Schools, clubs and parents want a low-priced kit that lets a child build something that moves on sunlight alone. The product is a wooden six-wheel rover with solar panels, recognisable as a planetary rover and fun to look at. It drives straight ahead over tables, floors and dry paving; steering is not needed. Children often use it in the morning or in winter, so the panels must also be of use in low sun.

The buyer makes science kits and sells parts across its whole range. Any new wheel or gear should therefore also serve the other kits, which are all built on 2 mm shafts. Low cost matters more than finish, but the rover must survive a child's hands.

The maker has a general model and toy shop, with metalworking, plastics, woodworking, sheet cutting, printing and packing, and the usual suppliers of hardware, electrical goods, castings and textiles.

| Need | Target or limit |
|---|---|
| Volume | 20,000 kits a year |
| Length over the wheels | at most 140 mm |
| Width over the panels | at most 160 mm |
| Height, panels set for use | at most 100 mm |
| Mass | at most 100 g |
| Supply in full sun | 2 V, 0.4 W, no battery |
| Speed, smooth level floor, full sun | at least 0.5 m/s |
| Low sun | a panel stays tilted by 30° or more, unaided |
| Uneven ground | drive keeps its footing over a 1 mm hollow, or with one end on a 2 mm ledge |
| Hand leaning on the body | 20 N |
| Push on the top of the tallest fixed part, any side | 2 N |
| Shafts for wheels and gears | 2 mm |
| Building | household tools, no wet glue, no soldering |
| Safety | EN 71-1, from 8 years |

# The design

**What 0.4 W can move**

At 90 g the rover weighs 0.88 N. Hard tyres on a smooth floor grip with a friction of perhaps 0.25, so they can push with about 0.22 N. More torque than that only spins the wheels. The supply gives 0.2 A at 2 V, so the motor must make its torque from little current.

I choose a flat brushed motor, 24.4 mm across and 12.3 mm long, that runs at 3,500 rpm on 3 V. Its torque constant is about 3 V / 367 rad/s = 8.2 mN m/A. That gives 1.6 mN m on 0.2 A, or some 1.3 after friction. A 10,000 rpm motor would give about a third of that.

The two panels, each 2 V and 0.2 W, are wired in parallel. In series they would give 4 V but only 0.1 A, and half the torque.

**One gear pair, and the wheel that follows from it**

On 2 V the motor turns at about 2,330 rpm. Driving the axle directly would mean 4 m/s and only 1.3 / 17.3 = 0.075 N at the tyre. Two stages of 5:1 would give 0.17 m/s, below the target. A single 5:1 stage gives 467 rpm, or 0.85 m/s unloaded; I expect about 0.75 m/s when rolling. Its stall torque is 1.3 × 5 × 0.9 = 5.9 mN m, against the 3.8 mN m at which the tyres slip.

The motor lies across the rover, above and behind the driven axle. Its 12.2 mm radius and the rod's 1 mm need more than 13.2 mm between centres. Module 0.5 with 10 and 50 teeth, the pinion shifted by 0.3, gives 15.15 mm and leaves 1.95 mm between can and rod. The gear is then 26.1 mm over its tips. A 34.6 mm wheel keeps it 4.2 mm off the floor, and three such wheels at 45.5 mm pitch make the rover 125.6 mm long.

**Six wheels, one driven pair**

A working rocker suspension would keep all the wheels down, but it adds pivots and loose pieces to a cheap kit. A second motor would add 22 g and take the rover to 112 g. So the frame is rigid and only the middle axle is driven.

With three axles in line, a hollow under the middle pair would leave the drive spinning. I therefore make the middle legs 1 mm longer. The motor, 5.8 mm behind the middle axle, moves the balance by only 22 × 5.8 / 90 = 1.4 mm, so the driven wheels carry nearly all the weight. The price is that the rover rocks a little over a degree, onto one pair of end wheels.

**A frame from one sheet**

All 15 wooden pieces come from 3 mm basswood plywood, laser cut and left bare. Cutting dies would be cheaper per cut, but they fix the slot width, and plywood thickness changes from batch to batch. The laser's slots can follow it.

A deck sits between two side plates 46 mm apart. The usual joint is a tab in a slot, with a 2.2 × 6 mm tapping screw driven down the slot into a 1.6 mm slit in the tab. The tab stops 0.3 mm short of the plate's face, so the 4.2 mm head bears on the plate and pulls the joint tight.

**Axles in bare wood**

The rods are 80 mm long, of nickel-plated C45 wire, and run in 2.2 mm holes in the side plates. Friction there costs about 0.88 N × 0.3 × 1 mm = 0.26 mN m, so bushes would gain little.

A 20 N hand over one side plate puts 17 N on the driven wheel there, 9.2 mm outside the middle of its leg. The stress in the rod is 156 N mm / 0.785 mm³ = 200 MPa, which is safe for steel and too much for a hardwood dowel of the same size.

The wheels are ABS mouldings with closed bores. Pushed home on the rod ends, they set 1.2 mm of end play and cover the ends. At 120,000 wheels a year, and with use in other kits, a mould is justified.

**Holding a gear mesh with plywood**

Screwing the motor by its face would make the gear centres depend on hole play and on how the child tightens it. Instead, the can stands in two windows, one in the deck and one in a floor plate hung 13 mm below it on two hangers. A foam pad on the rear hanger pushes the can forward against both front edges with some 3 N, to be tested. Friction at the pad alone resists 0.3 × 3 N × 12.2 mm = 11 mN m, against a motor torque of 1.3.

The teeth are deep, with 0.15 mm of backlash, to bear the frame's scatter. The gear is acetal and the pinion nylon. The pinion's teeth are 7 mm long, so the 1.5 mm gear stays in mesh as the axle floats.

**Panels that stay where they are put**

With the sun 30° up at one side, a level panel collects sin 30° = 0.5 of full sun; tilted 40° toward it, 0.94. Each panel therefore sits on its own wing. A wing weighs about 9 g, centred 30 mm out, so a friction hinge would have to hold 0.009 × 9.81 × 30 = 2.6 mN m at a 2.8 mm radius, which takes a steady squeeze of about 3 N on wood that shrinks and wears.

I use a catch instead. The wing's flat ears turn in round holes in two brackets. Pulled outward they enter a level notch; pushed inward they enter one sloping at 40°. The wing's weight jams the ears in either notch, and the slope leads deeper into the notch, so they do not slip out. Between the notches the hand carries the wing.

**The head**

The mast is fixed: two plates back to back, crossed by a gusset and pressed into deck slots 0.08 mm tight. A 2 N push at its top, 45 mm above the deck, makes 90 N mm. Fore and aft, the plates alone would lever on 3 mm and need 30 N of grip. The gusset's 10.5 mm reach brings that to 9 N. Sideways the foot's 7 mm asks 13 N.

**Leads and building order**

Six thin leads run over the rear deck to two splices, reds in one and blacks in the other. They come soldered to the panels and motor. There is no switch; shade stops the rover.

1. Trap the wing ears in their brackets and screw these to the deck.
2. Stick the foam pad on the rear hanger, screw on both hangers, press the pinion on the motor's shaft, push the motor up into its window and close the floor.
3. Press in the mast.
4. Fit the right side plate, the geared axle and the left side plate.
5. Add the end axles and the wheels.
6. Tape on the panels and join the leads.

The gear is pressed onto a knurl on its rod beforehand, with a tube setting its place. Changing the motor later means cutting its leads and pulling the left wheels, the left side plate and the right driven wheel, because the driven axle lies under the cradle.

**Check against the brief**

- Volume: the moulding suits 20,000 kits. The cutting comes to 300,000 pieces a year, whose laser hours must be worked out; cost is not costed, and must be before release.
- Length: met, 125.6 mm.
- Width over the panels: met, 145 mm.
- Height: met, about 87 mm with the wings locked raised, and 90 mm with the notch's play taken up. A wing swung past its notch by hand stands higher.
- Mass: about 90 g by estimate, to be weighed.
- Supply: met by the panels' rating, 2 × 0.2 W at 2 V.
- Speed: about 0.75 m/s expected, to be tested.
- Tilt: met, 40° less some 4° of play in the notch. Only the wing away from the sun gains, and there is no setting between level and raised.
- Uneven ground: to be tested. With the rods at the top of their holes the driven wheels stand 1.1 mm lower than the others, so only 0.1 mm is left for scatter; if wheels and cutting take more, the middle legs must grow. The driven wheels will not climb a 2 mm ledge from rest; they slip first. For paving this stays open: climbing takes a friction of 0.53 and 0.88 × 8.1 = 7.1 mN m, so grippier tyres and more reduction, unless the buyer, still to be asked, can do without.
- 20 N hand: the axle is sound by calculation; the whole rover is to be tested. On the middle of a panel the hand would bend the wing's 5.8 × 3 mm neck with 20 × 29 = 580 N mm, or 67 MPa, above basswood's 60 or so. The wing needs a wider neck, with the brackets set further apart; a rest on the side plate would still leave some 54 MPa.
- 2 N push: to be tested. The mast's grip depends on a test slot cut for each batch of sheet; if it relaxes below 13 N, the feet must be screwed too.
- 2 mm shafts: met in size, with bores 1.95 mm across flats in the wheels and 1.91 in the gears. The axle gear's hold on a rod without a knurl is to be tested.
- Building: a screwdriver, pliers for the splices and self-adhesive pads, with no wet glue or soldering; whether a child can manage the press fits is to be tested.
- EN 71-1: to be tested.

The main weak spot is the gear mesh, whose centres depend on cut plywood. It tolerates only about 0.1 mm closer. The scatter from axle hole to motor windows must be added up before release, and the centres opened if it exceeds that.

design.py (build123d, millimetres) builds the pieces and their assembly, and ends with product, the parts list, where each made piece names the folder of its shop programs. Its other words: bodies: what moves as one, the first standing still; joins: how the copies of a body hold; joints: a tree, each at 0 in the pose drawn; after: joints that move first; holds_by: the pair that keeps a setting, or hand, or load; stops: copies that meet at the end of a range; couples: gears, screws, belts and cables; rolls: how it runs on the floor; cables: drawn only; order: each copy with the way it comes from, and how far; show: about six seconds of the product at work; along: threaded on before the wire is fixed; yearly: how many are made in a year; spec: the ratings, loads, sizes and flows of such a product; turn: leaves its place by turning; drives: what moves each axis.

FILE: design.py
"""Solar six-wheel rover kit: a laser-cut plywood frame, three rigid axles, one spur stage and two tilting solar wings.

The front faces -y, the rover's left side is +x, and the middle axle lies at y = 0.
"""
from math import acos, cos, degrees, pi, radians, sin, sqrt, tan

from build123d import *


# Plywood and its joints: a tab in a slot, and a screw down the middle of the slot into a slit in the tab
PLY = 3  # basswood plywood, one sheet for every wooden piece; the slots follow the thickness of each batch
SLOT_PLAY, TAB_PLAY = 0.1, 0.2  # across the sheet, and along the tab
SLOT_W = PLY + SLOT_PLAY
TAB = 8  # tabs of the brackets and hangers
TAB_SHORT = 0.3  # a screwed tab ends within its slot, so that the head bears on the slotted plate
SCREW_D, SCREW_L = 2.2, 6
SCREW_HEAD_D, SCREW_HEAD_H = 4.2, 1.8
SLIT_W, SLIT_L = 1.6, SCREW_L + 0.5
CORNER_R = 1.5
TAB_LEAD = 0.4  # the corners of tabs are cut back as a lead-in

# Deck
DECK_W, DECK_L = 46, 72  # its rear end mirrors the front
DECK_TOP = 41.3
DECK_UNDER = DECK_TOP - PLY
SIDE_TAB, SIDE_TAB_Y = 10.5, 23

# Side plates
AXLE_PITCH = 45.5
RAIL = 2.4  # wood above and below the slots
RAIL_L = 68
ARCH_FROM, ARCH_TO = 10.3, 30.5  # the level top of each arch
FOOT, FOOT_R = 10, 3
AXLE_HOLE = 2.2
# The middle legs are longer, so the driven wheels keep the weight over a hollow of 1 or beside a step of 2.
# The rover is drawn level; it rocks 1.3 degrees either way on its middle axle, onto one pair of end wheels.
LEG_DROP = 1

# Mast
MAST_Y = -25.5  # the face between its two plates
STEM_W, MAST_FOOT_W, FLARE_H, FLARE_R = 10, 14, 16, 40
HEAD_Z = 39  # middle of the face, above the deck
FACE_W, FACE_H = 30, 10
HEAD_W, HEAD_H, HEAD_DROP = 33, 13, 0.5
EYE_D, EYE_PITCH = 5, 19.5
NOSE_W, NOSE_H, NOSE_DROP = 3.2, 2.2, 2
GUSSET_L, GUSSET_H, GUSSET_KNEE, GUSSET_TOP = 21, 12, 4.5, 7.5
MAST_TAB, GUSSET_TAB = 11, 15
MAST_TAB_OFFSET = 1  # the two feet are staggered, so that the deck grips each on all four sides
TAB_PRESS = 0.08  # the slots for the mast and the gusset are tight by this, both ways; a trial slot in each batch of sheet sets it

# Wing hinges: the ear turns freely in a round hole, and one of two notches locks it.
# The wing's weight cocks the ear in either notch and draws it further in; between them the hand carries the wing.
BRACKET_X, BRACKET_W, BRACKET_GAP = 16, 14, 6
BRACKET_Y = (BRACKET_GAP + PLY) / 2
HINGE_H, HINGE_IN = 8.3, 0.8  # the round hole lies inboard of the bracket's middle
HINGE_X, HINGE_Z = BRACKET_X - HINGE_IN, DECK_TOP + HINGE_H
EAR_W, EAR_SPAN, EAR_R = 4.5, 19, 1
PIVOT_D = 5.6  # the ear turns on its corners in it, with 0.2 of play
NECK_W = BRACKET_GAP - 0.2  # it runs free between the brackets
NOTCH_W = PLY + 0.15
LEVEL_NOTCH, LEVEL_NOTCH_DROP = 5, 0.2  # pulled outward, the ear locks the wing level: the notch grips 2.7 of it
RAISED_NOTCH, WING_RAISED = 4.5, 40  # pushed inward, it locks the wing raised: the notch grips 2.2 of it
WING_DROOP = 3  # the wing hangs in the play of the level notch
LEVEL_LATCH = LEVEL_NOTCH - EAR_W / 2 - PLY / 2 * tan(radians(WING_DROOP))  # the ear's travel from the round hole into the level notch
RAISED_LATCH = RAISED_NOTCH - EAR_W / 2
WING_LOWEST, WING_HIGHEST = -21.5, 71  # the carrier meets the side plate; the panel meets the head of the mast

# Wings, measured outward from the middle of the ears
CARRIER_W, CARRIER_L, CARRIER_FROM, CARRIER_R = 30, 28, 10, 2
TAPE_W, TAPE_L, TAPE_T, TAPE_MID = 22, 24, 3, 26.5  # it leaves the leads a way along the inner edge
PANEL, PANEL_T, PANEL_BOARD, PANEL_EDGE = 46, 2.5, 0.6, 3.8
PANEL_MID = 31.5
PANEL_AHEAD = 1.5
CELLS, CELL_L, CELL_W, CELL_GAP, CELL_T = 4, 37, 8.4, 1.2, 0.3
FINGERS, FINGER_W, RIBBON_W = 5, 0.15, 1.2
SOLDER_D, SOLDER_H = 4, 1.2  # on two pads under the inner corners
SOLDER_X, SOLDER_Y = -PANEL / 2 + 4.5, PANEL / 2 - 3.5

# Axles and wheels
AXLE_D, AXLE_L, AXLE_CHAMFER = 2, 80, 0.3
WHEEL_GRIP, GEAR_GRIP = 1.95, 1.91  # across the six flats that press on a 2 mm rod; they give like ribs, without splitting the hub
MOUTH_D, LEAD_IN = 2.5, 0.4
ROOT_R = 0.4  # where a moulded wall meets its web
HUB_GUIDE = 6  # the wide first part of a wheel's bore
WHEEL_D, WHEEL_W = 34.6, 14
AXLE_Z = WHEEL_D / 2
IDLER_Z = AXLE_Z + LEG_DROP
END_PLAY = 1.2
HUB_D, HUB_PROUD = 5.4, 1  # the hub stands proud of the rim and limits the end play
WHEEL_X = DECK_W / 2 + PLY + END_PLAY / 2 + HUB_PROUD  # the wheel's open rim
DRAFT = 1.5
BAND_FROM, BAND_TO, BAND_RIBS, BAND_RIB_H = 4.8, 7.4, 120, 0.3  # the mould parts at the band's inner edge
LUGS, LUG_W, LUG_R, LUG_BEVEL = 20, 2.8, 16.9, 0.7
INNER_TREAD_R, OUTER_TREAD_R, INSIDE_R = 16.5, 16.1, 15.2
TYRE_MID_R = (OUTER_TREAD_R + INSIDE_R) / 2
SHOULDER_Z, LUG_SHOULDER_Z, LUG_SHOULDER_R = 8.8, 11.9, 1.3
SIDEWALL_R, SIDEWALL_Z = 12.8, 13.3
DISC_D, DISC_T, DISC_GROOVE = 24, 2, 1
SPOKES, SPOKE_W = 6, 2
WINDOW_IN, WINDOW_OUT, WINDOW_R = 4.8, 10.4, 1
DIMPLE_D, DIMPLE_CIRCLE, DIMPLE_DEPTH = 1.3, 6.8, 0.6
NUT_AF, NUT_GROOVE = 2.2, 0.7
WEB_T, WEB_H = 0.9, 6  # ribs behind the spokes
HUB_BLEND = 1.5  # the hub flares into the back of the disc

# Spur stage
MODULE, PRESSURE_ANGLE = 0.5, 20
GEAR_TEETH, PINION_TEETH, PINION_SHIFT = 50, 10, 0.3
GEAR_ADDENDUM, PINION_ADDENDUM, DEDENDUM = 1.1, 1, 1.4  # in modules: deep teeth bear the scatter of a plywood frame
GEAR_THINNING, PINION_THINNING = 0.11, 0.04  # together the backlash
RATIO = GEAR_TEETH / PINION_TEETH
# The weight holds the axle at the top of its holes, where the contact ratio is 1.42; with the axle fallen 0.2 it is 1.17.
# The teeth still run free with the motor 0.1 nearer.
CENTRES = MODULE * ((GEAR_TEETH + PINION_TEETH) / 2 + PINION_SHIFT)
GEAR_X, GEAR_T = 13.4, 1.5
GEAR_HUB_D, GEAR_HUB_L, GEAR_HUB_IN = 4.5, 4, 0.5
PINION_X, PINION_L = 9, 10
PINION_COLLAR = 3  # plain, next to the motor: the teeth are then short enough to leave one insert without draft
PINION_CORE_D = 1.3  # the bore steps down to this, and the end of the motor's shaft stops on the step

# Motor of the 300 size, and its cradle
MOTOR_D, MOTOR_L, MOTOR_CAP, MOTOR_EDGE_R = 24.4, 12.3, 2.5, 0.9
MOTOR_BOSS_D, MOTOR_BOSS_H = 6, 1.2
MOTOR_SHAFT_D, MOTOR_SHAFT_L, MOTOR_SHAFT_IN = 2, 8, 2.1
MOTOR_HOLE_D, MOTOR_HOLE_X, MOTOR_HOLE_DEPTH = 2, 8.5, 3
TERMINAL_X, TERMINAL_W, TERMINAL_T, TERMINAL_L = 8, 2.4, 0.4, 2.5
MOTOR_Y, MOTOR_CLOCK = 5.8, 25
MOTOR_Z = AXLE_Z + sqrt(CENTRES**2 - MOTOR_Y**2)
# The floor is screwed home on the hangers' shoulders. A foam pad on the rear hanger presses the can forward, with some 3 N,
# into the vee that the front edges of the two windows make: these place the motor, however tight the screws are.
MOTOR_PAD_W, MOTOR_PAD_H, MOTOR_PAD_T, MOTOR_PAD_SQUEEZE = 10, 8, 2, 0.6
MOTOR_PLAY = 0.2  # to the front hanger and to the rear edges of the windows
MOTOR_PAD_Y = MOTOR_Y + MOTOR_D / 2 - MOTOR_PAD_SQUEEZE + MOTOR_PAD_T  # the face of the rear hanger
HANGER_W, HANGER_H = 14, 13
HANGER_YS = [MOTOR_Y - MOTOR_D / 2 - MOTOR_PLAY - PLY / 2, MOTOR_PAD_Y + PLY / 2]
FLOOR_W, FLOOR_L = 18, 36.5
FLOOR_Y, FLOOR_TOP = sum(HANGER_YS) / 2, DECK_UNDER - HANGER_H
MOTOR_WINDOW_W = MOTOR_L + 0.3
LEAD_NOTCH_W, LEAD_NOTCH_L = 3.5, 6  # the motor's leads come up through it

# Wiring
LEAD_D = 1.2
SPLICE_D, SPLICE_L, SPLICE_WALL, SPLICE_CORE = 4.2, 6.5, 0.5, 3.5
PLUS_AT, MINUS_AT = (19.5, 26.5), (19.5, 32)  # the splices hang over the rear deck
SPLICE_Z = DECK_TOP + 0.7

UP = (Align.CENTER, Align.CENTER, Align.MIN)
DOWN = (Align.CENTER, Align.CENTER, Align.MAX)
ABOVE = (Align.CENTER, Align.MIN)
BELOW = (Align.CENTER, Align.MAX)
OUTWARD = (Align.MIN, Align.CENTER)


def polar(r, angle):
    return r * cos(radians(angle)), r * sin(radians(angle))


def plain_tab(width, length=PLY):
    """A tab below y = 0."""
    with BuildSketch() as tab:
        Rectangle(width, length, align=BELOW)
        chamfer(tab.vertices().group_by(Axis.Y)[0], TAB_LEAD)
    return tab.sketch


def screwed_tab(width):
    """A tab, and the slit in it that the screw cuts into."""
    with BuildSketch() as slit:
        with Locations((0, -PLY)):
            Rectangle(SLIT_W, SLIT_L, align=ABOVE)
    return plain_tab(width, PLY - TAB_SHORT), slit.sketch


def motor_window(edge_z):
    """Front edge and length of the window whose front edge touches the motor's can at this height."""
    half = sqrt((MOTOR_D / 2) ** 2 - (edge_z - MOTOR_Z) ** 2)
    return MOTOR_Y - half, 2 * half + MOTOR_PLAY


def make_deck():
    tab, slit = screwed_tab(SIDE_TAB)
    window_y, window_l = motor_window(DECK_UNDER)
    with BuildPart() as deck:
        with BuildSketch():
            RectangleRounded(DECK_W, DECK_L, CORNER_R)
            with Locations(*[Location((side * DECK_W / 2, y), side * 90) for side in (1, -1) for y in (-SIDE_TAB_Y, SIDE_TAB_Y)]):
                add(tab)
                add(slit, mode=Mode.SUBTRACT)
            with GridLocations(2 * BRACKET_X, 2 * BRACKET_Y, 2, 2):
                Rectangle(TAB + TAB_PLAY, SLOT_W, mode=Mode.SUBTRACT)
            with Locations(*[(0, y) for y in HANGER_YS]):
                Rectangle(TAB + TAB_PLAY, SLOT_W, mode=Mode.SUBTRACT)
            with Locations((0, window_y)):
                Rectangle(MOTOR_WINDOW_W, window_l, align=ABOVE, mode=Mode.SUBTRACT)
            with Locations((-MOTOR_WINDOW_W / 2, window_y + window_l)):
                Rectangle(LEAD_NOTCH_W, LEAD_NOTCH_L, align=(Align.MAX, Align.MAX), mode=Mode.SUBTRACT)
            with Locations(*[(way * MAST_TAB_OFFSET, MAST_Y + way * (PLY - TAB_PRESS / 2) / 2) for way in (-1, 1)]):
                Rectangle(MAST_TAB - TAB_PRESS, PLY - TAB_PRESS / 2, mode=Mode.SUBTRACT)
            with Locations((0, MAST_Y)):
                Rectangle(PLY - TAB_PRESS, GUSSET_TAB - TAB_PRESS, mode=Mode.SUBTRACT)
        extrude(amount=PLY)
    return deck.part


def make_side_plate():
    """x runs fore and aft, y is the height above the floor."""
    top, arch = DECK_TOP + RAIL, DECK_UNDER - RAIL
    knee, sole = IDLER_Z + FOOT / 2, IDLER_Z - FOOT / 2
    drive_hole_z = AXLE_Z - (AXLE_HOLE - AXLE_D) / 2  # the plate rests on the drive axle
    toe, heel = AXLE_PITCH + FOOT / 2, AXLE_PITCH - FOOT / 2
    half = [(RAIL_L / 2, top), (toe, knee), (toe, sole), (heel, sole), (heel, knee), (ARCH_TO, arch), (ARCH_FROM, arch), (FOOT / 2, knee), (FOOT / 2, sole - LEG_DROP)]
    with BuildPart() as plate:
        with BuildSketch() as outline:
            Polygon(*[(-x, y) for x, y in half], *half[::-1], align=None)
            fillet(outline.vertices().filter_by_position(Axis.Y, 0, AXLE_Z), FOOT_R)
            with Locations((-AXLE_PITCH, IDLER_Z), (0, drive_hole_z), (AXLE_PITCH, IDLER_Z)):
                Circle(AXLE_HOLE / 2, mode=Mode.SUBTRACT)
            with Locations(*[(x, DECK_TOP - PLY / 2) for x in (-SIDE_TAB_Y, SIDE_TAB_Y)]):
                Rectangle(SIDE_TAB + TAB_PLAY, SLOT_W, mode=Mode.SUBTRACT)
        extrude(amount=PLY)
    return plate.part


def mast_outline(head_w, head_h, head_z, tab_x):
    """A head on a stem that flares to the deck at y = 0; the foot is halved over the gusset."""
    tab = plain_tab(MAST_TAB)
    half = [(MAST_FOOT_W / 2, 0), (STEM_W / 2, FLARE_H), (STEM_W / 2, head_z)]
    with BuildSketch() as outline:
        Polygon(*half, *[(-x, y) for x, y in half[::-1]], align=None)
        fillet(outline.vertices().group_by(Axis.Y)[1], FLARE_R)
        with Locations((0, head_z)):
            Rectangle(head_w, head_h)
        with Locations((tab_x, 0)):
            add(tab)
        with Locations((0, -PLY)):
            Rectangle(PLY, PLY + GUSSET_H / 2, align=ABOVE, mode=Mode.SUBTRACT)
    return outline.sketch


def make_face_plate():
    outline = mast_outline(FACE_W, FACE_H, HEAD_Z, -MAST_TAB_OFFSET)
    with BuildPart() as plate:
        with BuildSketch():
            add(outline)
            with Locations((-EYE_PITCH / 2, HEAD_Z), (EYE_PITCH / 2, HEAD_Z)):
                Circle(EYE_D / 2, mode=Mode.SUBTRACT)
            with Locations((0, HEAD_Z - NOSE_DROP)):
                Ellipse(NOSE_W / 2, NOSE_H / 2, mode=Mode.SUBTRACT)
        extrude(amount=PLY)
    return plate.part


def make_mast_plate():
    outline = mast_outline(HEAD_W, HEAD_H, HEAD_Z - HEAD_DROP, MAST_TAB_OFFSET)
    with BuildPart() as plate:
        extrude(outline, PLY, dir=(0, 0, 1))
    return plate.part


def make_gusset():
    tab = plain_tab(GUSSET_TAB)
    half = [(GUSSET_L / 2, 0), (GUSSET_L / 2, GUSSET_KNEE), (GUSSET_TOP / 2, GUSSET_H)]
    with BuildPart() as gusset:
        with BuildSketch():
            Polygon(*half, *[(-x, y) for x, y in half[::-1]], align=None)
            add(tab)
            with Locations((0, GUSSET_H)):  # takes both mast plates
                Rectangle(2 * PLY, GUSSET_H / 2, align=BELOW, mode=Mode.SUBTRACT)
        extrude(amount=PLY)
    return gusset.part


def make_hinge_bracket():
    """x points outward, toward the wing."""
    tab, slit = screwed_tab(TAB)
    with BuildPart() as bracket:
        with BuildSketch():
            Rectangle(BRACKET_W, HINGE_H, align=ABOVE)
            add(tab)
            with Locations((0, HINGE_H)):
                Circle(BRACKET_W / 2)
            with Locations((-HINGE_IN, HINGE_H)):
                Circle(PIVOT_D / 2, mode=Mode.SUBTRACT)
                Rectangle(RAISED_NOTCH, NOTCH_W, rotation=180 + WING_RAISED, align=OUTWARD, mode=Mode.SUBTRACT)
            with Locations((-HINGE_IN, HINGE_H - LEVEL_NOTCH_DROP)):
                Rectangle(LEVEL_NOTCH, NOTCH_W, align=OUTWARD, mode=Mode.SUBTRACT)
            add(slit, mode=Mode.SUBTRACT)
        extrude(amount=PLY)
    return bracket.part


def make_wing_carrier():
    with BuildPart() as carrier:
        with BuildSketch():
            RectangleRounded(EAR_W, EAR_SPAN, EAR_R)
            Rectangle(CARRIER_FROM, NECK_W, align=OUTWARD)
            with Locations((CARRIER_FROM, 0)):
                RectangleRounded(CARRIER_W, CARRIER_L, CARRIER_R, align=OUTWARD)
        extrude(amount=PLY)
    return carrier.part


def make_motor_hanger():
    tab, slit = screwed_tab(TAB)
    with BuildPart() as hanger:
        with BuildSketch():
            Rectangle(HANGER_W, HANGER_H, align=ABOVE)
            with Locations(Location((0, 0)), Location((0, HANGER_H), 180)):
                add(tab)
                add(slit, mode=Mode.SUBTRACT)
        extrude(amount=PLY)
    return hanger.part


def make_cradle_floor():
    window_y, window_l = motor_window(FLOOR_TOP)
    with BuildPart() as floor:
        with BuildSketch():
            RectangleRounded(FLOOR_W, FLOOR_L, CORNER_R)
            with Locations((0, window_y - FLOOR_Y)):
                Rectangle(MOTOR_WINDOW_W, window_l, align=ABOVE, mode=Mode.SUBTRACT)
            with Locations(*[(0, y - FLOOR_Y) for y in HANGER_YS]):
                Rectangle(TAB + TAB_PLAY, SLOT_W, mode=Mode.SUBTRACT)
        extrude(amount=PLY)
    return floor.part


def make_motor_pad():
    """Drawn at its free thickness; it sticks to the rear hanger."""
    with BuildPart() as pad:
        with BuildSketch():
            RectangleRounded(MOTOR_PAD_W, MOTOR_PAD_H, CORNER_R)
        extrude(amount=MOTOR_PAD_T)
    return pad.part


def make_tape_pad():
    with BuildPart() as pad:
        with BuildSketch():
            RectangleRounded(TAPE_W, TAPE_L, CORNER_R)
        extrude(amount=TAPE_T)
    return pad.part


def make_axle():
    """Idler or drive axle: plain rod, on which the wheels hold by their interference."""
    # The drive axle has a straight knurl under its gear; it is listed and not drawn
    with BuildPart() as axle:
        Cylinder(AXLE_D / 2, AXLE_L)
        chamfer(axle.edges().filter_by(GeomType.CIRCLE), AXLE_CHAMFER)
    return axle.part


def gripping_bore(grip, mouth, end, guide=0.0, through=False):
    """Six flats that press on a rod, behind a lead-in and, if it has a length, a drafted guide that clears the rod."""
    throat = mouth + guide
    with BuildPart() as bore:
        with BuildSketch(Plane.XY.offset(throat)):
            RegularPolygon(grip / 2, 6, major_radius=False)
        extrude(amount=end - throat)
        with Locations((0, 0, throat)):
            Cone(MOUTH_D / 2, MOUTH_D / 2 - LEAD_IN, LEAD_IN, align=UP)
            if guide:
                Cone(MOUTH_D / 2 + guide * tan(radians(DRAFT / 2)), MOUTH_D / 2, guide, align=DOWN)
        if through:
            with Locations((0, 0, end)):
                Cone(MOUTH_D / 2 - LEAD_IN, MOUTH_D / 2, LEAD_IN, align=DOWN)
    return bore.part


def lug_row(profile, root, reach, phase, rounded_at=None):
    """Tread blocks of this profile, which narrow with the draft from the band's edge at z = root."""
    with BuildPart() as row:
        with BuildSketch(Plane.XZ) as section:
            Polygon(*profile, align=None)
            if rounded_at:
                fillet(section.vertices().sort_by_distance(rounded_at)[0], LUG_SHOULDER_R)
        revolve(axis=Axis.Z)
        with BuildSketch(Plane.XY.offset(root)):
            with PolarLocations(SIDEWALL_R - 1, LUGS, start_angle=phase):
                Rectangle(WHEEL_D / 2 - SIDEWALL_R + 2, LUG_W, align=OUTWARD)
        extrude(amount=reach, taper=DRAFT, mode=Mode.INTERSECT)
    return row.part


def make_wheel():
    """A cup with its open rim at z = 0 and its spoked face at z = WHEEL_W."""
    lean = tan(radians(DRAFT))
    band_r, disc_under = WHEEL_D / 2 - BAND_RIB_H, WHEEL_W - DISC_T
    shoulder = (OUTER_TREAD_R - lean * (SHOULDER_Z - BAND_TO), SHOULDER_Z)
    inner_shoulder, inner_corner = (INSIDE_R - lean * SHOULDER_Z, SHOULDER_Z - 0.4), (DISC_D / 2 + 0.2, disc_under)
    inner_lug_r, outer_lug_r = LUG_R - lean * BAND_FROM, LUG_R - lean * (LUG_SHOULDER_Z - BAND_TO)
    inner_lugs = lug_row([
        (TYRE_MID_R, 0), (inner_lug_r - LUG_BEVEL / 3, 0), (inner_lug_r, LUG_BEVEL), (LUG_R, BAND_FROM), (TYRE_MID_R, BAND_FROM),
    ], BAND_FROM, -BAND_FROM, 180 / LUGS)
    outer_lugs = lug_row([  # these wrap over the shoulder and run out on the sidewall
        (TYRE_MID_R, BAND_TO), (LUG_R, BAND_TO), (outer_lug_r, LUG_SHOULDER_Z),
        (SIDEWALL_R + 0.2, SIDEWALL_Z + 0.2), (SIDEWALL_R + 0.2, disc_under + 0.5), (TYRE_MID_R - 0.9, SHOULDER_Z + 2.2), (TYRE_MID_R - 0.2, SHOULDER_Z),
    ], BAND_TO, WHEEL_W - BAND_TO, 0, rounded_at=(outer_lug_r, LUG_SHOULDER_Z, 0))
    bore = gripping_bore(WHEEL_GRIP, -HUB_PROUD, AXLE_L / 2 - WHEEL_X, guide=HUB_GUIDE)
    with BuildSketch() as windows:
        Circle(WINDOW_OUT)
        RegularPolygon(WINDOW_IN, SPOKES, major_radius=False, mode=Mode.SUBTRACT)
        with PolarLocations(0, SPOKES):
            Rectangle(DISC_D, SPOKE_W, align=OUTWARD, mode=Mode.SUBTRACT)
        fillet(windows.vertices(), WINDOW_R)
    with BuildPart() as wheel:
        with BuildSketch(Plane.XZ) as section:  # tyre, disc and hub
            with BuildLine():
                Polyline(inner_shoulder, (INSIDE_R, 0), (INNER_TREAD_R - lean * BAND_FROM, 0), (INNER_TREAD_R, BAND_FROM), (OUTER_TREAD_R, BAND_FROM), (OUTER_TREAD_R, BAND_TO), shoulder)
                TangentArc(shoulder, (SIDEWALL_R, SIDEWALL_Z), tangent=(-lean, 1))
                Polyline((SIDEWALL_R, SIDEWALL_Z), (DISC_D / 2 + 0.1, WHEEL_W - DISC_GROOVE), (DISC_D / 2, WHEEL_W), (0, WHEEL_W), (0, -HUB_PROUD))
                Polyline((0, -HUB_PROUD), (HUB_D / 2 - lean * disc_under, -HUB_PROUD), (HUB_D / 2, disc_under), inner_corner)
                TangentArc(inner_shoulder, inner_corner, tangent=(-lean, 1))
            make_face()
            fillet(section.vertices().sort_by_distance((*inner_corner, 0))[0], ROOT_R)
            fillet(section.vertices().sort_by_distance((HUB_D / 2, disc_under, 0))[0], HUB_BLEND)
        revolve(axis=Axis.Z)
        with BuildSketch(Plane.XY.offset(BAND_FROM)):  # the finely ribbed band
            step = 360 / BAND_RIBS
            Polygon(*[polar(r, (k + share) * step) for k in range(BAND_RIBS) for r, share in ((band_r, 0), (WHEEL_D / 2, 0.25), (WHEEL_D / 2, 0.75))], align=None)
            Circle(TYRE_MID_R, mode=Mode.SUBTRACT)
        extrude(amount=BAND_TO - BAND_FROM)
        add([inner_lugs, outer_lugs])
        with BuildPart(mode=Mode.PRIVATE) as webs:
            with BuildSketch(Plane.XZ):
                with BuildLine():
                    Polyline((SIDEWALL_R - 1, disc_under), (HUB_D / 2 - 0.5, disc_under), (HUB_D / 2 - 0.5, disc_under - WEB_H))
                    RadiusArc((HUB_D / 2 - 0.5, disc_under - WEB_H), (SIDEWALL_R - 1, disc_under - 0.5), 2 * WEB_H)
                    Line((SIDEWALL_R - 1, disc_under - 0.5), (SIDEWALL_R - 1, disc_under))
                make_face()
            revolve(axis=Axis.Z)
            with BuildSketch(Plane.XY.offset(disc_under)):
                with PolarLocations(1, SPOKES):
                    Rectangle(SIDEWALL_R, WEB_T + 2 * lean * WEB_H, align=OUTWARD)
            extrude(amount=-WEB_H, taper=DRAFT, mode=Mode.INTERSECT)
        add(webs.part)
        extrude(Plane.XY.offset(WHEEL_W) * windows.sketch, DISC_T, dir=(0, 0, -1), mode=Mode.SUBTRACT)
        with BuildSketch(Plane.XY.offset(WHEEL_W)):  # dummy bolt holes and centre nut
            RegularPolygon(NUT_AF / 2 + NUT_GROOVE, 6, major_radius=False)
            RegularPolygon(NUT_AF / 2, 6, major_radius=False, mode=Mode.SUBTRACT)
            with PolarLocations(DIMPLE_CIRCLE / 2, SPOKES, start_angle=180 / SPOKES):
                Circle(DIMPLE_D / 2)
        extrude(amount=-DIMPLE_DEPTH, mode=Mode.SUBTRACT)
        add(bore, mode=Mode.SUBTRACT)
    return wheel.part


def gear_outline(teeth, addendum, thinning, shift=0.0):
    """Involute spur teeth, the first one on +x."""
    pitch_r, pressure = MODULE * teeth / 2, radians(PRESSURE_ANGLE)
    base_r, root_r, tip_r = pitch_r * cos(pressure), pitch_r - MODULE * (DEDENDUM - shift), pitch_r + MODULE * (addendum + shift)
    thickness = MODULE * (pi / 2 + 2 * shift * tan(pressure)) - thinning

    def half_angle(r):
        roll = acos(min(base_r / r, 1))
        return degrees(thickness / (2 * pitch_r) + tan(pressure) - pressure - tan(roll) + roll)

    foot_r = root_r + 0.3 * MODULE  # below it the gap ends in a round root
    flank = [max(base_r, foot_r), (max(base_r, foot_r) + tip_r) / 2, tip_r]
    with BuildSketch() as outline:
        with BuildLine():
            for k in range(teeth):
                middle, following = k * 360 / teeth, (k + 1) * 360 / teeth
                for way in (-1, 1):
                    ThreePointArc(*[polar(r, middle + way * half_angle(r)) for r in flank])
                    if base_r > foot_r:
                        Line(*[polar(r, middle + way * half_angle(r)) for r in (foot_r, base_r)])
                Line(*[polar(tip_r, middle + way * half_angle(tip_r)) for way in (-1, 1)])
                ThreePointArc(polar(foot_r, middle + half_angle(foot_r)), polar(root_r, (middle + following) / 2), polar(foot_r, following - half_angle(foot_r)))
        make_face()
    return outline.sketch


def make_axle_gear():
    teeth = gear_outline(GEAR_TEETH, GEAR_ADDENDUM, GEAR_THINNING)
    bore = gripping_bore(GEAR_GRIP, -GEAR_HUB_IN, GEAR_HUB_L - GEAR_HUB_IN, through=True)
    with BuildPart() as gear:
        extrude(teeth, GEAR_T, dir=(0, 0, 1))
        with Locations((0, 0, -GEAR_HUB_IN)):
            Cylinder(GEAR_HUB_D / 2, GEAR_HUB_L, align=UP)
        fillet([e for e in gear.edges().filter_by(GeomType.CIRCLE).filter_by_position(Axis.Z, 0, GEAR_T) if e.is_closed], ROOT_R)
        add(bore, mode=Mode.SUBTRACT)
    return gear.part


def make_pinion():
    teeth = gear_outline(PINION_TEETH, PINION_ADDENDUM, PINION_THINNING, PINION_SHIFT)
    bore = gripping_bore(GEAR_GRIP, 0, MOTOR_L / 2 + MOTOR_SHAFT_L - PINION_X)
    with BuildPart() as pinion:
        extrude(teeth, PINION_L, dir=(0, 0, 1))
        Cylinder(MODULE * (PINION_TEETH / 2 + PINION_ADDENDUM + PINION_SHIFT), PINION_COLLAR, align=UP)
        add(bore, mode=Mode.SUBTRACT)
        Cylinder(PINION_CORE_D / 2, PINION_L, align=UP, mode=Mode.SUBTRACT)
    return pinion.part


def make_motor():
    """Bought: the front face lies on z = 0."""
    with BuildPart() as motor:
        Cylinder(MOTOR_D / 2, MOTOR_L - MOTOR_CAP, align=DOWN)
        fillet(motor.faces().sort_by(Axis.Z)[-1].edges(), MOTOR_EDGE_R)
        Cylinder(MOTOR_D / 2 - 0.5, MOTOR_L, align=DOWN)  # end cap
        Cylinder(MOTOR_BOSS_D / 2, MOTOR_BOSS_H, align=UP)
        with Locations((0, 0, -MOTOR_SHAFT_IN - 0.1)):
            Cylinder(MOTOR_SHAFT_D / 2 + 0.02, MOTOR_SHAFT_L, align=UP, mode=Mode.SUBTRACT)
        with Locations((0, 0, -MOTOR_L)):
            Cylinder(MOTOR_BOSS_D / 2, MOTOR_BOSS_H, align=DOWN)  # rear bush
            with GridLocations(2 * TERMINAL_X, 0, 2, 1):
                Box(TERMINAL_T, TERMINAL_W, TERMINAL_L, align=DOWN)
        with GridLocations(2 * MOTOR_HOLE_X, 0, 2, 1):
            Cylinder(MOTOR_HOLE_D / 2, MOTOR_HOLE_DEPTH, align=DOWN, mode=Mode.SUBTRACT)
    return motor.part


def make_motor_shaft():
    with BuildPart() as shaft:
        with Locations((0, 0, -MOTOR_SHAFT_IN)):
            Cylinder(MOTOR_SHAFT_D / 2, MOTOR_SHAFT_L + MOTOR_SHAFT_IN, align=UP)
        chamfer(shaft.edges().group_by(Axis.Z)[-1], 0.2)
    return shaft.part


def cell_outlines():
    """The panel's four strips of cell, and the silver grid on them: fingers that run outward from a ribbon."""
    with BuildSketch(Plane.XY.offset(PANEL_T)) as strips:
        with GridLocations(0, CELL_W + CELL_GAP, 1, CELLS):
            Rectangle(CELL_L, CELL_W)
    with BuildSketch(Plane.XY.offset(PANEL_T)) as grid:
        with GridLocations(0, CELL_W + CELL_GAP, 1, CELLS):
            with GridLocations(0, CELL_W / FINGERS, 1, FINGERS):
                Rectangle(CELL_L - 1, FINGER_W)
        with Locations((-CELL_L / 2, 0)):
            Rectangle(RIBBON_W, CELLS * (CELL_W + CELL_GAP) - CELL_GAP, align=OUTWARD)
    return strips.sketch, grid.sketch


def make_solar_panel():
    """Bought: a thin board under a pillow of epoxy; the back lies on z = 0 and x points outward."""
    strips, grid = cell_outlines()
    with BuildPart() as panel:
        for plane, mode in ((Plane.XZ, Mode.ADD), (Plane.YZ, Mode.INTERSECT)):
            with BuildSketch(plane):
                with BuildLine() as half:
                    Polyline((0, 0), (PANEL / 2, 0), (PANEL / 2, PANEL_BOARD))
                    TangentArc((PANEL / 2 - PANEL_EDGE, PANEL_T), (PANEL / 2, PANEL_BOARD), tangent=(1, 0))
                    Line((PANEL / 2 - PANEL_EDGE, PANEL_T), (0, PANEL_T))
                    mirror(half.line, Plane.YZ)
                make_face()
            extrude(amount=PANEL, both=True, mode=mode)
        for outline in (strips, grid):
            extrude(outline, CELL_T, dir=(0, 0, -1), mode=Mode.SUBTRACT)
    return panel.part


def make_solar_cells():
    strips, grid = cell_outlines()
    with BuildPart() as cells:
        extrude(strips, CELL_T, dir=(0, 0, -1))
        extrude(grid, CELL_T, dir=(0, 0, -1), mode=Mode.SUBTRACT)
    return cells.part


def make_solar_conductors():
    _, grid = cell_outlines()
    dome_r = (SOLDER_D**2 / 4 + SOLDER_H**2) / (2 * SOLDER_H)
    with BuildPart() as conductors:
        with Locations(*[(SOLDER_X, y, dome_r - SOLDER_H) for y in (-SOLDER_Y, SOLDER_Y)]):  # solder on the two pads
            Sphere(dome_r)
        split(bisect_by=Plane.XY, keep=Keep.BOTTOM)
        extrude(grid, CELL_T, dir=(0, 0, -1))
    return conductors.part


def make_wire_splice():
    """Bought: an insulated joint of three leads, which carry it."""
    with BuildPart() as splice:
        Cylinder(SPLICE_D / 2, SPLICE_L, align=UP)
        fillet(splice.edges().group_by(Axis.Z)[0], SPLICE_D / 4)
        with Locations((0, 0, SPLICE_CORE)):
            Cylinder(SPLICE_D / 2 - SPLICE_WALL, SPLICE_L, align=UP, mode=Mode.SUBTRACT)
    return splice.part


def make_screw():
    """Bought: pan-head tapping screw with a cross recess."""
    with BuildPart() as screw:
        Cylinder(SCREW_HEAD_D / 2, SCREW_HEAD_H, align=UP)
        fillet(screw.edges().group_by(Axis.Z)[-1], 0.7 * SCREW_HEAD_H)
        Cylinder(SCREW_D / 2, SCREW_L, align=DOWN)
        chamfer(screw.edges().group_by(Axis.Z)[0], 0.4 * SCREW_D)
        with BuildSketch(Plane.XZ) as wing:
            Polygon((-0.55 * SCREW_D, SCREW_HEAD_H), (-0.15 * SCREW_D, 0.3), (0.15 * SCREW_D, 0.3), (0.55 * SCREW_D, SCREW_HEAD_H), align=None)
        for turn in (0, 90):
            extrude(wing.sketch.rotate(Axis.Z, turn), 0.12 * SCREW_D, both=True, mode=Mode.SUBTRACT)
    return screw.part


# Places
def across(y, x=0.0, z=DECK_TOP, side=1):
    """A plate that stands across the rover, with the middle of its thickness at y."""
    return Pos(x, y, z) * Rot(Z=90 - 90 * side) * Rot(X=90) * Pos(Z=-PLY / 2)


def along(x, y=0.0, z=0.0):
    """A plate that stands fore and aft, with the middle of its thickness at x."""
    return Pos(x, y, z) * Plane.YZ.location * Pos(Z=-PLY / 2)


def on_shaft(x, y, z, turn=0.0, side=1):
    """A piece whose z points out to one side; its x points rearward, turned up by this angle."""
    return Pos(side * x, y, z) * Rot(X=turn) * Plane(x_dir=(0, 1, 0), z_dir=(side, 0, 0), origin=(0, 0, 0)).location


def wing(side):
    """The middle of a wing's ears, which lie home in the level notches, with x pointing outward."""
    return Pos(side * HINGE_X, 0, HINGE_Z) * Rot(Z=90 - 90 * side) * Rot(Y=WING_DROOP) * Pos(X=LEVEL_LATCH)


def panel_place(side):
    return wing(side) * Pos(PANEL_MID, -side * PANEL_AHEAD, PLY / 2 + TAPE_T)

SIDES = (1, -1)  # left, right
AXLE_PLACES = ((-AXLE_PITCH, IDLER_Z), (0, AXLE_Z), (AXLE_PITCH, IDLER_Z))
WHEEL_TURNS = (25, 28, 32)
MESH_ANGLE = degrees(acos(MOTOR_Y / CENTRES))
MOTOR_PLACE = on_shaft(MOTOR_L / 2, MOTOR_Y, MOTOR_Z, MOTOR_CLOCK)

if __name__ == "__main__":
    side_plate, bracket, hanger, carrier = make_side_plate(), make_hinge_bracket(), make_motor_hanger(), make_wing_carrier()
    pad, panel, cells, conductors = make_tape_pad(), make_solar_panel(), make_solar_cells(), make_solar_conductors()
    axle, wheel, screw, splice = make_axle(), make_wheel(), make_screw(), make_wire_splice()
    assembly = Compound(children=[
        Pos(Z=DECK_UNDER) * make_deck(),  # Deck-1
        *[along(side * (DECK_W + PLY) / 2) * side_plate for side in SIDES],  # Side plate
        along(0, MAST_Y, DECK_TOP) * make_gusset(),  # Gusset-1
        across(MAST_Y - PLY / 2) * make_face_plate(),  # Face plate-1
        across(MAST_Y + PLY / 2) * make_mast_plate(),  # Mast plate-1
        *[across(y, side * BRACKET_X, side=side) * bracket for side in SIDES for y in (-BRACKET_Y, BRACKET_Y)],  # Hinge bracket
        *[across(y, z=FLOOR_TOP) * hanger for y in HANGER_YS],  # Motor hanger
        Pos(0, FLOOR_Y, FLOOR_TOP - PLY) * make_cradle_floor(),  # Cradle floor-1
        Pos(0, MOTOR_PAD_Y, MOTOR_Z) * Rot(X=90) * make_motor_pad(),  # Motor pad-1
        MOTOR_PLACE * make_motor(),  # Motor-1
        MOTOR_PLACE * make_motor_shaft(),  # Motor shaft-1
        on_shaft(PINION_X, MOTOR_Y, MOTOR_Z, MESH_ANGLE + 180 / PINION_TEETH) * make_pinion(),  # Pinion-1
        on_shaft(GEAR_X, 0, AXLE_Z, MESH_ANGLE) * make_axle_gear(),  # Axle gear-1
        on_shaft(0, 0, AXLE_Z) * axle,  # Drive axle-1
        *[on_shaft(0, y, IDLER_Z) * axle for y in (-AXLE_PITCH, AXLE_PITCH)],  # Idler axle
        *[on_shaft(WHEEL_X, *at, turn, side) * wheel for at, turn in zip(AXLE_PLACES, WHEEL_TURNS) for side in SIDES],  # Wheel
        *[wing(side) * Pos(Z=-PLY / 2) * carrier for side in SIDES],  # Wing carrier
        *[wing(side) * Pos(TAPE_MID, 0, PLY / 2) * pad for side in SIDES],  # Tape pad
        *[panel_place(side) * panel for side in SIDES],  # Solar panel
        *[panel_place(side) * cells for side in SIDES],  # Solar cells
        *[panel_place(side) * conductors for side in SIDES],  # Solar conductors
        *[Pos(*at, SPLICE_Z) * splice for at in (PLUS_AT, MINUS_AT)],  # Wire splice
        *[Pos(side * BRACKET_X, y, DECK_UNDER) * Rot(X=180) * screw for side in SIDES for y in (-BRACKET_Y, BRACKET_Y)],  # Screw
        *[Pos(0, y, DECK_TOP) * screw for y in HANGER_YS],  # Screw
        *[Pos(0, y, FLOOR_TOP - PLY) * Rot(X=180) * screw for y in HANGER_YS],  # Screw
        *[on_shaft(DECK_W / 2 + PLY, y, DECK_TOP - PLY / 2, side=side) * screw for side in SIDES for y in (-SIDE_TAB_Y, SIDE_TAB_Y)],  # Screw
    ])


def plywood(folder):
    return {"folder": folder, "material": "plywood", "finish": "maple"}


def copies(name, *numbers):
    return [f"{name}-{n}" for n in numbers]


MOTOR_NAME = "small brushed DC motor 300, 3 V, 3500 rpm"
PANEL_NAME = "small solar panel 2 V 0.2 W, 46 x 46 x 2.5, epoxy"
SPLICE_NAME = "closed-end wire splice connector, 3 x 28 AWG"
WINGS = (("left wing", 1, 1), ("right wing", 2, -1))
AXLES = (("front axle", 1, "Idler axle-1"), ("middle axle", 2, "Drive axle-1"), ("rear axle", 3, "Idler axle-2"))


def panel_unit(n):
    return [f"Solar panel-{n}", f"Solar cells-{n}", f"Solar conductors-{n}"]


def solder_point(side, y):
    """Where a lead leaves the solder under a panel; local +y is the plus pad."""
    return tuple((panel_place(side) * Pos(SOLDER_X, y, -SOLDER_H / 2 - 0.15)).position)


def terminal_point(way):
    return tuple((MOTOR_PLACE * Pos(way * TERMINAL_X, 0, -MOTOR_L - TERMINAL_L + LEAD_D / 2)).position)


def lead(colour, start_body, start, loop, splice, strand):
    """A lead from its points on one body, over a loose loop, down into a splice, where three strands lie side by side."""
    dx, dy = polar(0.6 * LEAD_D, 120 * strand)
    x, y = splice[0] + dx, splice[1] + dy
    points = [Vector(p) for p in (*start, *loop, (x, y, SPLICE_Z + SPLICE_L), (x, y, SPLICE_Z + SPLICE_CORE))]
    runs = [b - a for a, b in zip(points, points[1:])]
    bends = [(a / a.length**2 + b / b.length**2).normalized() for a, b in zip(runs, runs[1:-1])]
    ways = [runs[0].normalized(), *bends, runs[-1].normalized(), runs[-1].normalized()]
    bodies = [start_body] * len(start) + ["frame"] * (len(loop) + 2)
    return {"d": LEAD_D, "finish": f"{colour} plastic", "through": [[body, list(p), list(way)] for body, p, way in zip(bodies, points, ways)]}


product = {
    "name": "Solar six-wheel plywood rover kit",
    "yearly": 20000,
    "pieces": {
        "Deck": plywood("deck"),
        "Side plate": plywood("side_plate"),
        "Gusset": plywood("gusset"),
        "Face plate": plywood("face_plate"),
        "Mast plate": plywood("mast_plate"),
        "Hinge bracket": plywood("hinge_bracket"),
        "Motor hanger": plywood("motor_hanger"),
        "Cradle floor": plywood("cradle_floor"),
        "Wing carrier": plywood("wing_carrier"),
        "Tape pad": {"folder": "tape_pad", "material": "foam", "finish": "#56655a foam"},
        "Motor pad": {"folder": "motor_pad", "material": "foam", "finish": "#56655a foam"},
        "Drive axle": {"folder": "drive_axle", "material": "steel C45", "finish": "nickel"},
        "Idler axle": {"folder": "idler_axle", "material": "steel C45", "finish": "nickel"},
        "Wheel": {"folder": "wheel", "material": "ABS", "finish": "black plastic"},
        "Axle gear": {"folder": "axle_gear", "material": "acetal (POM)", "finish": "#ff6408 plastic"},
        "Pinion": {"folder": "pinion", "material": "PA6", "finish": "#ff6408 plastic"},
        "Motor": {"bought": MOTOR_NAME, "material": "steel", "finish": "zinc steel", "grams": 21.6, "threads": [
            {"male": False, "d": MOTOR_HOLE_D, "pitch": 0.4, "from": [x, 0, 0], "to": [x, 0, -MOTOR_HOLE_DEPTH]} for x in (-MOTOR_HOLE_X, MOTOR_HOLE_X)]},
        "Motor shaft": {"bought": MOTOR_NAME, "material": "steel", "finish": "steel", "grams": 0.24},
        "Solar panel": {"bought": PANEL_NAME, "material": "fibreglass and epoxy", "finish": "#3a3c44 plastic", "grams": 6},
        "Solar cells": {"bought": PANEL_NAME, "material": "silicon", "finish": "#55587c plastic", "grams": 0.8},
        "Solar conductors": {"bought": PANEL_NAME, "material": "tinned copper", "finish": "tinned", "grams": 0.3},
        "Wire splice": {"bought": SPLICE_NAME, "material": "tinned copper in nylon", "finish": "black plastic", "grams": 0.2},
        "Screw": {"bought": f"TAPPING {SCREW_D}x{SCREW_L}"},
    },
    "bodies": {
        "frame": ["Deck-1"],
        "front axle": ["Idler axle-1", *copies("Wheel", 1, 2)],
        "middle axle": ["Drive axle-1", *copies("Wheel", 3, 4), "Axle gear-1"],
        "rear axle": ["Idler axle-2", *copies("Wheel", 5, 6)],
        "rotor": ["Motor shaft-1", "Pinion-1"],
        **{name: [f"Wing carrier-{n}", f"Tape pad-{n}", *panel_unit(n)] for name, n, _ in WINGS},
    },
    "joins": [
        *[[plate, "Deck-1", "press"] for plate in ("Gusset-1", "Face plate-1", "Mast plate-1")],
        ["Pinion-1", "Motor shaft-1", "press"],
        ["Axle gear-1", "Drive axle-1", "press"],
        *[[name, rod, "press"] for _, n, rod in AXLES for name in copies("Wheel", 2 * n - 1, 2 * n)],
        *[[f"Tape pad-{n}", f"{name}-{n}", "glue"] for n in (1, 2) for name in ("Wing carrier", "Solar panel")],  # the tape's own adhesive
        ["Motor pad-1", "Motor hanger-2", "glue"],  # the foam's own adhesive
        *[[f"Solar cells-{n}", f"Solar panel-{n}", "glue"] for n in (1, 2)],  # the cells come potted in the panel's epoxy
    ],
    "joints": [
        *[{"name": name, "type": "hinge", "on": "frame", "moves": name, "at": [0, *AXLE_PLACES[n - 1]], "axis": [1, 0, 0]} for name, n, _ in AXLES],
        {"name": "rotor", "type": "hinge", "on": "frame", "moves": "rotor", "at": [MOTOR_L / 2, MOTOR_Y, MOTOR_Z], "axis": [1, 0, 0]},
        # The wing slides out of the level notch and turns; the ear catching in a notch is all that holds it.
        *[{"name": name, "type": "turn-slide", "on": "frame", "moves": name, "at": list(wing(side).position), "axis": list(-wing(side).x_axis.direction), "about": [0, -side, 0],
           "range": {"slide": [0, LEVEL_LATCH], "turn": [WING_DROOP + WING_LOWEST, WING_DROOP + WING_HIGHEST]}, "after": {f"{name}.slide": LEVEL_LATCH},
           "holds_by": [f"Wing carrier-{n}", f"Hinge bracket-{2 * n}"]} for name, n, side in WINGS],
    ],
    "stops": [{"joint": f"{name}.turn", "at": WING_DROOP + angle, "between": pair} for name, n, _ in WINGS for angle, pair in (
        (WING_LOWEST, [f"Wing carrier-{n}", f"Side plate-{n}"]), (WING_HIGHEST, [f"Solar panel-{n}", "Mast plate-1"]))],
    "couples": [{"follows": "rotor", "drive": "middle axle", "ratio": -RATIO, "between": ["Pinion-1", "Axle gear-1"]}],
    # On the panels' 2 V and 0.2 A the motor runs at 2300 rpm and stalls at 1.3 mN m. Through 5:1 the rover rolls at 0.75 m/s on 40 mA.
    # The axle would stall at 5.9 mN m; the tyres slip before that, at 0.2 N, and a hand on a wheel only spins the motor.
    "drives": [{"joint": "middle axle", "by": ["Motor-1", "Motor shaft-1"], "rated": 0.002, "peak": 0.005, "speed": 2700}],
    "rolls": {"along": [0, -1, 0], "wheels": [[name, wheel_copy] for name, n, _ in AXLES for wheel_copy in copies("Wheel", 2 * n - 1, 2 * n)], "driven_by": "middle axle"},
    # Supply rail: two panels in parallel, 2 V and 0.2 A together in full sun, over 28 AWG leads (1.4 A).
    # Motor: straight across that rail through the plus and the minus splice; it starts from 1.5 V.
    # At stall or in a short the panels give no more than their 0.2 A, so there is no fuse.
    # The kit has no driver, switch, brake, encoder, sensor or stop button: shade stops it.
    "cables": [
        lead("red", "right wing", [solder_point(-1, SOLDER_Y), (-30, -9.5, 51.5), (-28, -2, 52), (-22.5, 0, 54)], [(0, 4.5, 55), (10, 9.5, 55.5), (17, 18.5, 55), (18.5, 23.5, 53)], PLUS_AT, 2),
        lead("black", "right wing", [solder_point(-1, -SOLDER_Y), (-26, 18.5, 51), (-20, 17.5, 52.5)], [(0, 20.5, 50.5), (7.5, 26, 54), (15.5, 31, 54.5)], MINUS_AT, 1),
        lead("red", "left wing", [solder_point(1, SOLDER_Y), (28, 17, 49), (21, 10, 46.5)], [(8.5, 14.5, 43.5), (10, 24, 53.5), (16.5, 25.5, 54)], PLUS_AT, 0),
        lead("black", "left wing", [solder_point(1, -SOLDER_Y), (30, -4, 52), (29, 5.5, 52), (24, 10.5, 53.5)], [(15.5, 20, 57), (17, 26, 56.5), (20, 30.5, 53)], MINUS_AT, 0),
        lead("red", "frame", [terminal_point(1), (-7, 15, 40.5)], [(-4, 15.5, 46.5), (3.5, 18, 53), (10.5, 22, 56.5), (15, 26.5, 55)], PLUS_AT, 1),
        lead("black", "frame", [terminal_point(-1), (-8.5, 5, 33), (-8.5, 12.5, 39)], [(-7, 18.5, 44.5), (2.5, 25, 47.5), (7, 25.5, 52), (17.5, 30, 53)], MINUS_AT, 2),
    ],
    "order": [
        {"put": ["Deck-1"]},
        *[step for name, n, _ in WINGS for step in (
            {"group": name, "steps": [
                {"put": [f"Wing carrier-{n}"]},
                {"put": [f"Hinge bracket-{2 * n - 1}"], "from": [0, -1, 0], "travel": 10},
                {"put": [f"Hinge bracket-{2 * n}"], "from": [0, 1, 0], "travel": 10}]},
            {"put": [f"@{name}"], "from": [0, 0, 1], "travel": 20})],
        {"put": copies("Screw", 1, 2, 3, 4), "from": [0, 0, -1], "travel": 15},
        {"put": ["Motor hanger-1"], "from": [0, 0, -1], "travel": 15},
        {"group": "rear hanger", "steps": [{"put": ["Motor hanger-2"]}, {"put": ["Motor pad-1"], "from": [0, -1, 0], "travel": 10}]},
        {"put": ["@rear hanger"], "from": [0, 0, -1], "travel": 15},
        {"put": copies("Screw", 5, 6), "from": [0, 0, 1], "travel": 25},
        {"group": "motor", "steps": [{"put": ["Motor-1", "Motor shaft-1"]}, {"put": ["Pinion-1"], "from": [1, 0, 0], "travel": 12}]},
        {"put": ["@motor"], "from": [0, 0, -1], "travel": 35},
        {"put": ["Cradle floor-1"], "from": [0, 0, -1], "travel": 15},
        {"put": copies("Screw", 7, 8), "from": [0, 0, -1], "travel": 15},
        {"put": ["Gusset-1"], "from": [0, 0, 1], "travel": 20},
        {"put": ["Mast plate-1"], "from": [0, 0, 1], "travel": 20},
        {"put": ["Face plate-1"], "from": [0, 0, 1], "travel": 55},
        {"put": ["Side plate-2"], "from": [-1, 0, 0], "travel": 40},
        {"put": copies("Screw", 11, 12), "from": [-1, 0, 0], "travel": 15},
        # The gear is pressed onto its knurl on the bench, with a tube that sets its distance from the rod's end
        {"group": "geared axle", "steps": [{"put": ["Drive axle-1"]}, {"put": ["Axle gear-1"], "from": [1, 0, 0], "travel": 30}]},
        {"put": ["@geared axle"], "from": [1, 0, 0], "travel": 70},
        {"put": ["Side plate-1"], "from": [1, 0, 0], "travel": 40},
        {"put": copies("Screw", 9, 10), "from": [1, 0, 0], "travel": 15},
        {"put": copies("Idler axle", 1, 2), "from": [-1, 0, 0], "travel": 70},
        {"put": copies("Wheel", 1, 3, 5), "from": [1, 0, 0], "travel": 20},
        {"put": copies("Wheel", 2, 4, 6), "from": [-1, 0, 0], "travel": 20},
        {"put": copies("Tape pad", 1, 2), "from": [0, 0, 1], "travel": 15},
        *[{"put": panel_unit(n), "from": [0, 0, 1], "travel": 15} for n in (1, 2)],
        {"put": copies("Wire splice", 1, 2), "from": [0, 0, 1], "travel": 20},
    ],
    "show": [
        {"move": {"middle axle": 240}, "seconds": 1.5, "steady": True},
        {"move": {f"{name}.slide": LEVEL_LATCH for name, _, _ in WINGS}, "seconds": 0.4},
        {"move": {f"{name}.turn": WING_DROOP + WING_RAISED for name, _, _ in WINGS}, "seconds": 1.2},
        {"move": {f"{name}.turn": 0 for name, _, _ in WINGS}, "seconds": 1},
        {"move": {f"{name}.slide": 0 for name, _, _ in WINGS}, "seconds": 0.4},
        {"move": {"middle axle": 540}, "seconds": 1.8, "steady": True},
    ],
    "spec": {"grams": 90, "volts": 2, "watts": 0.4},
}
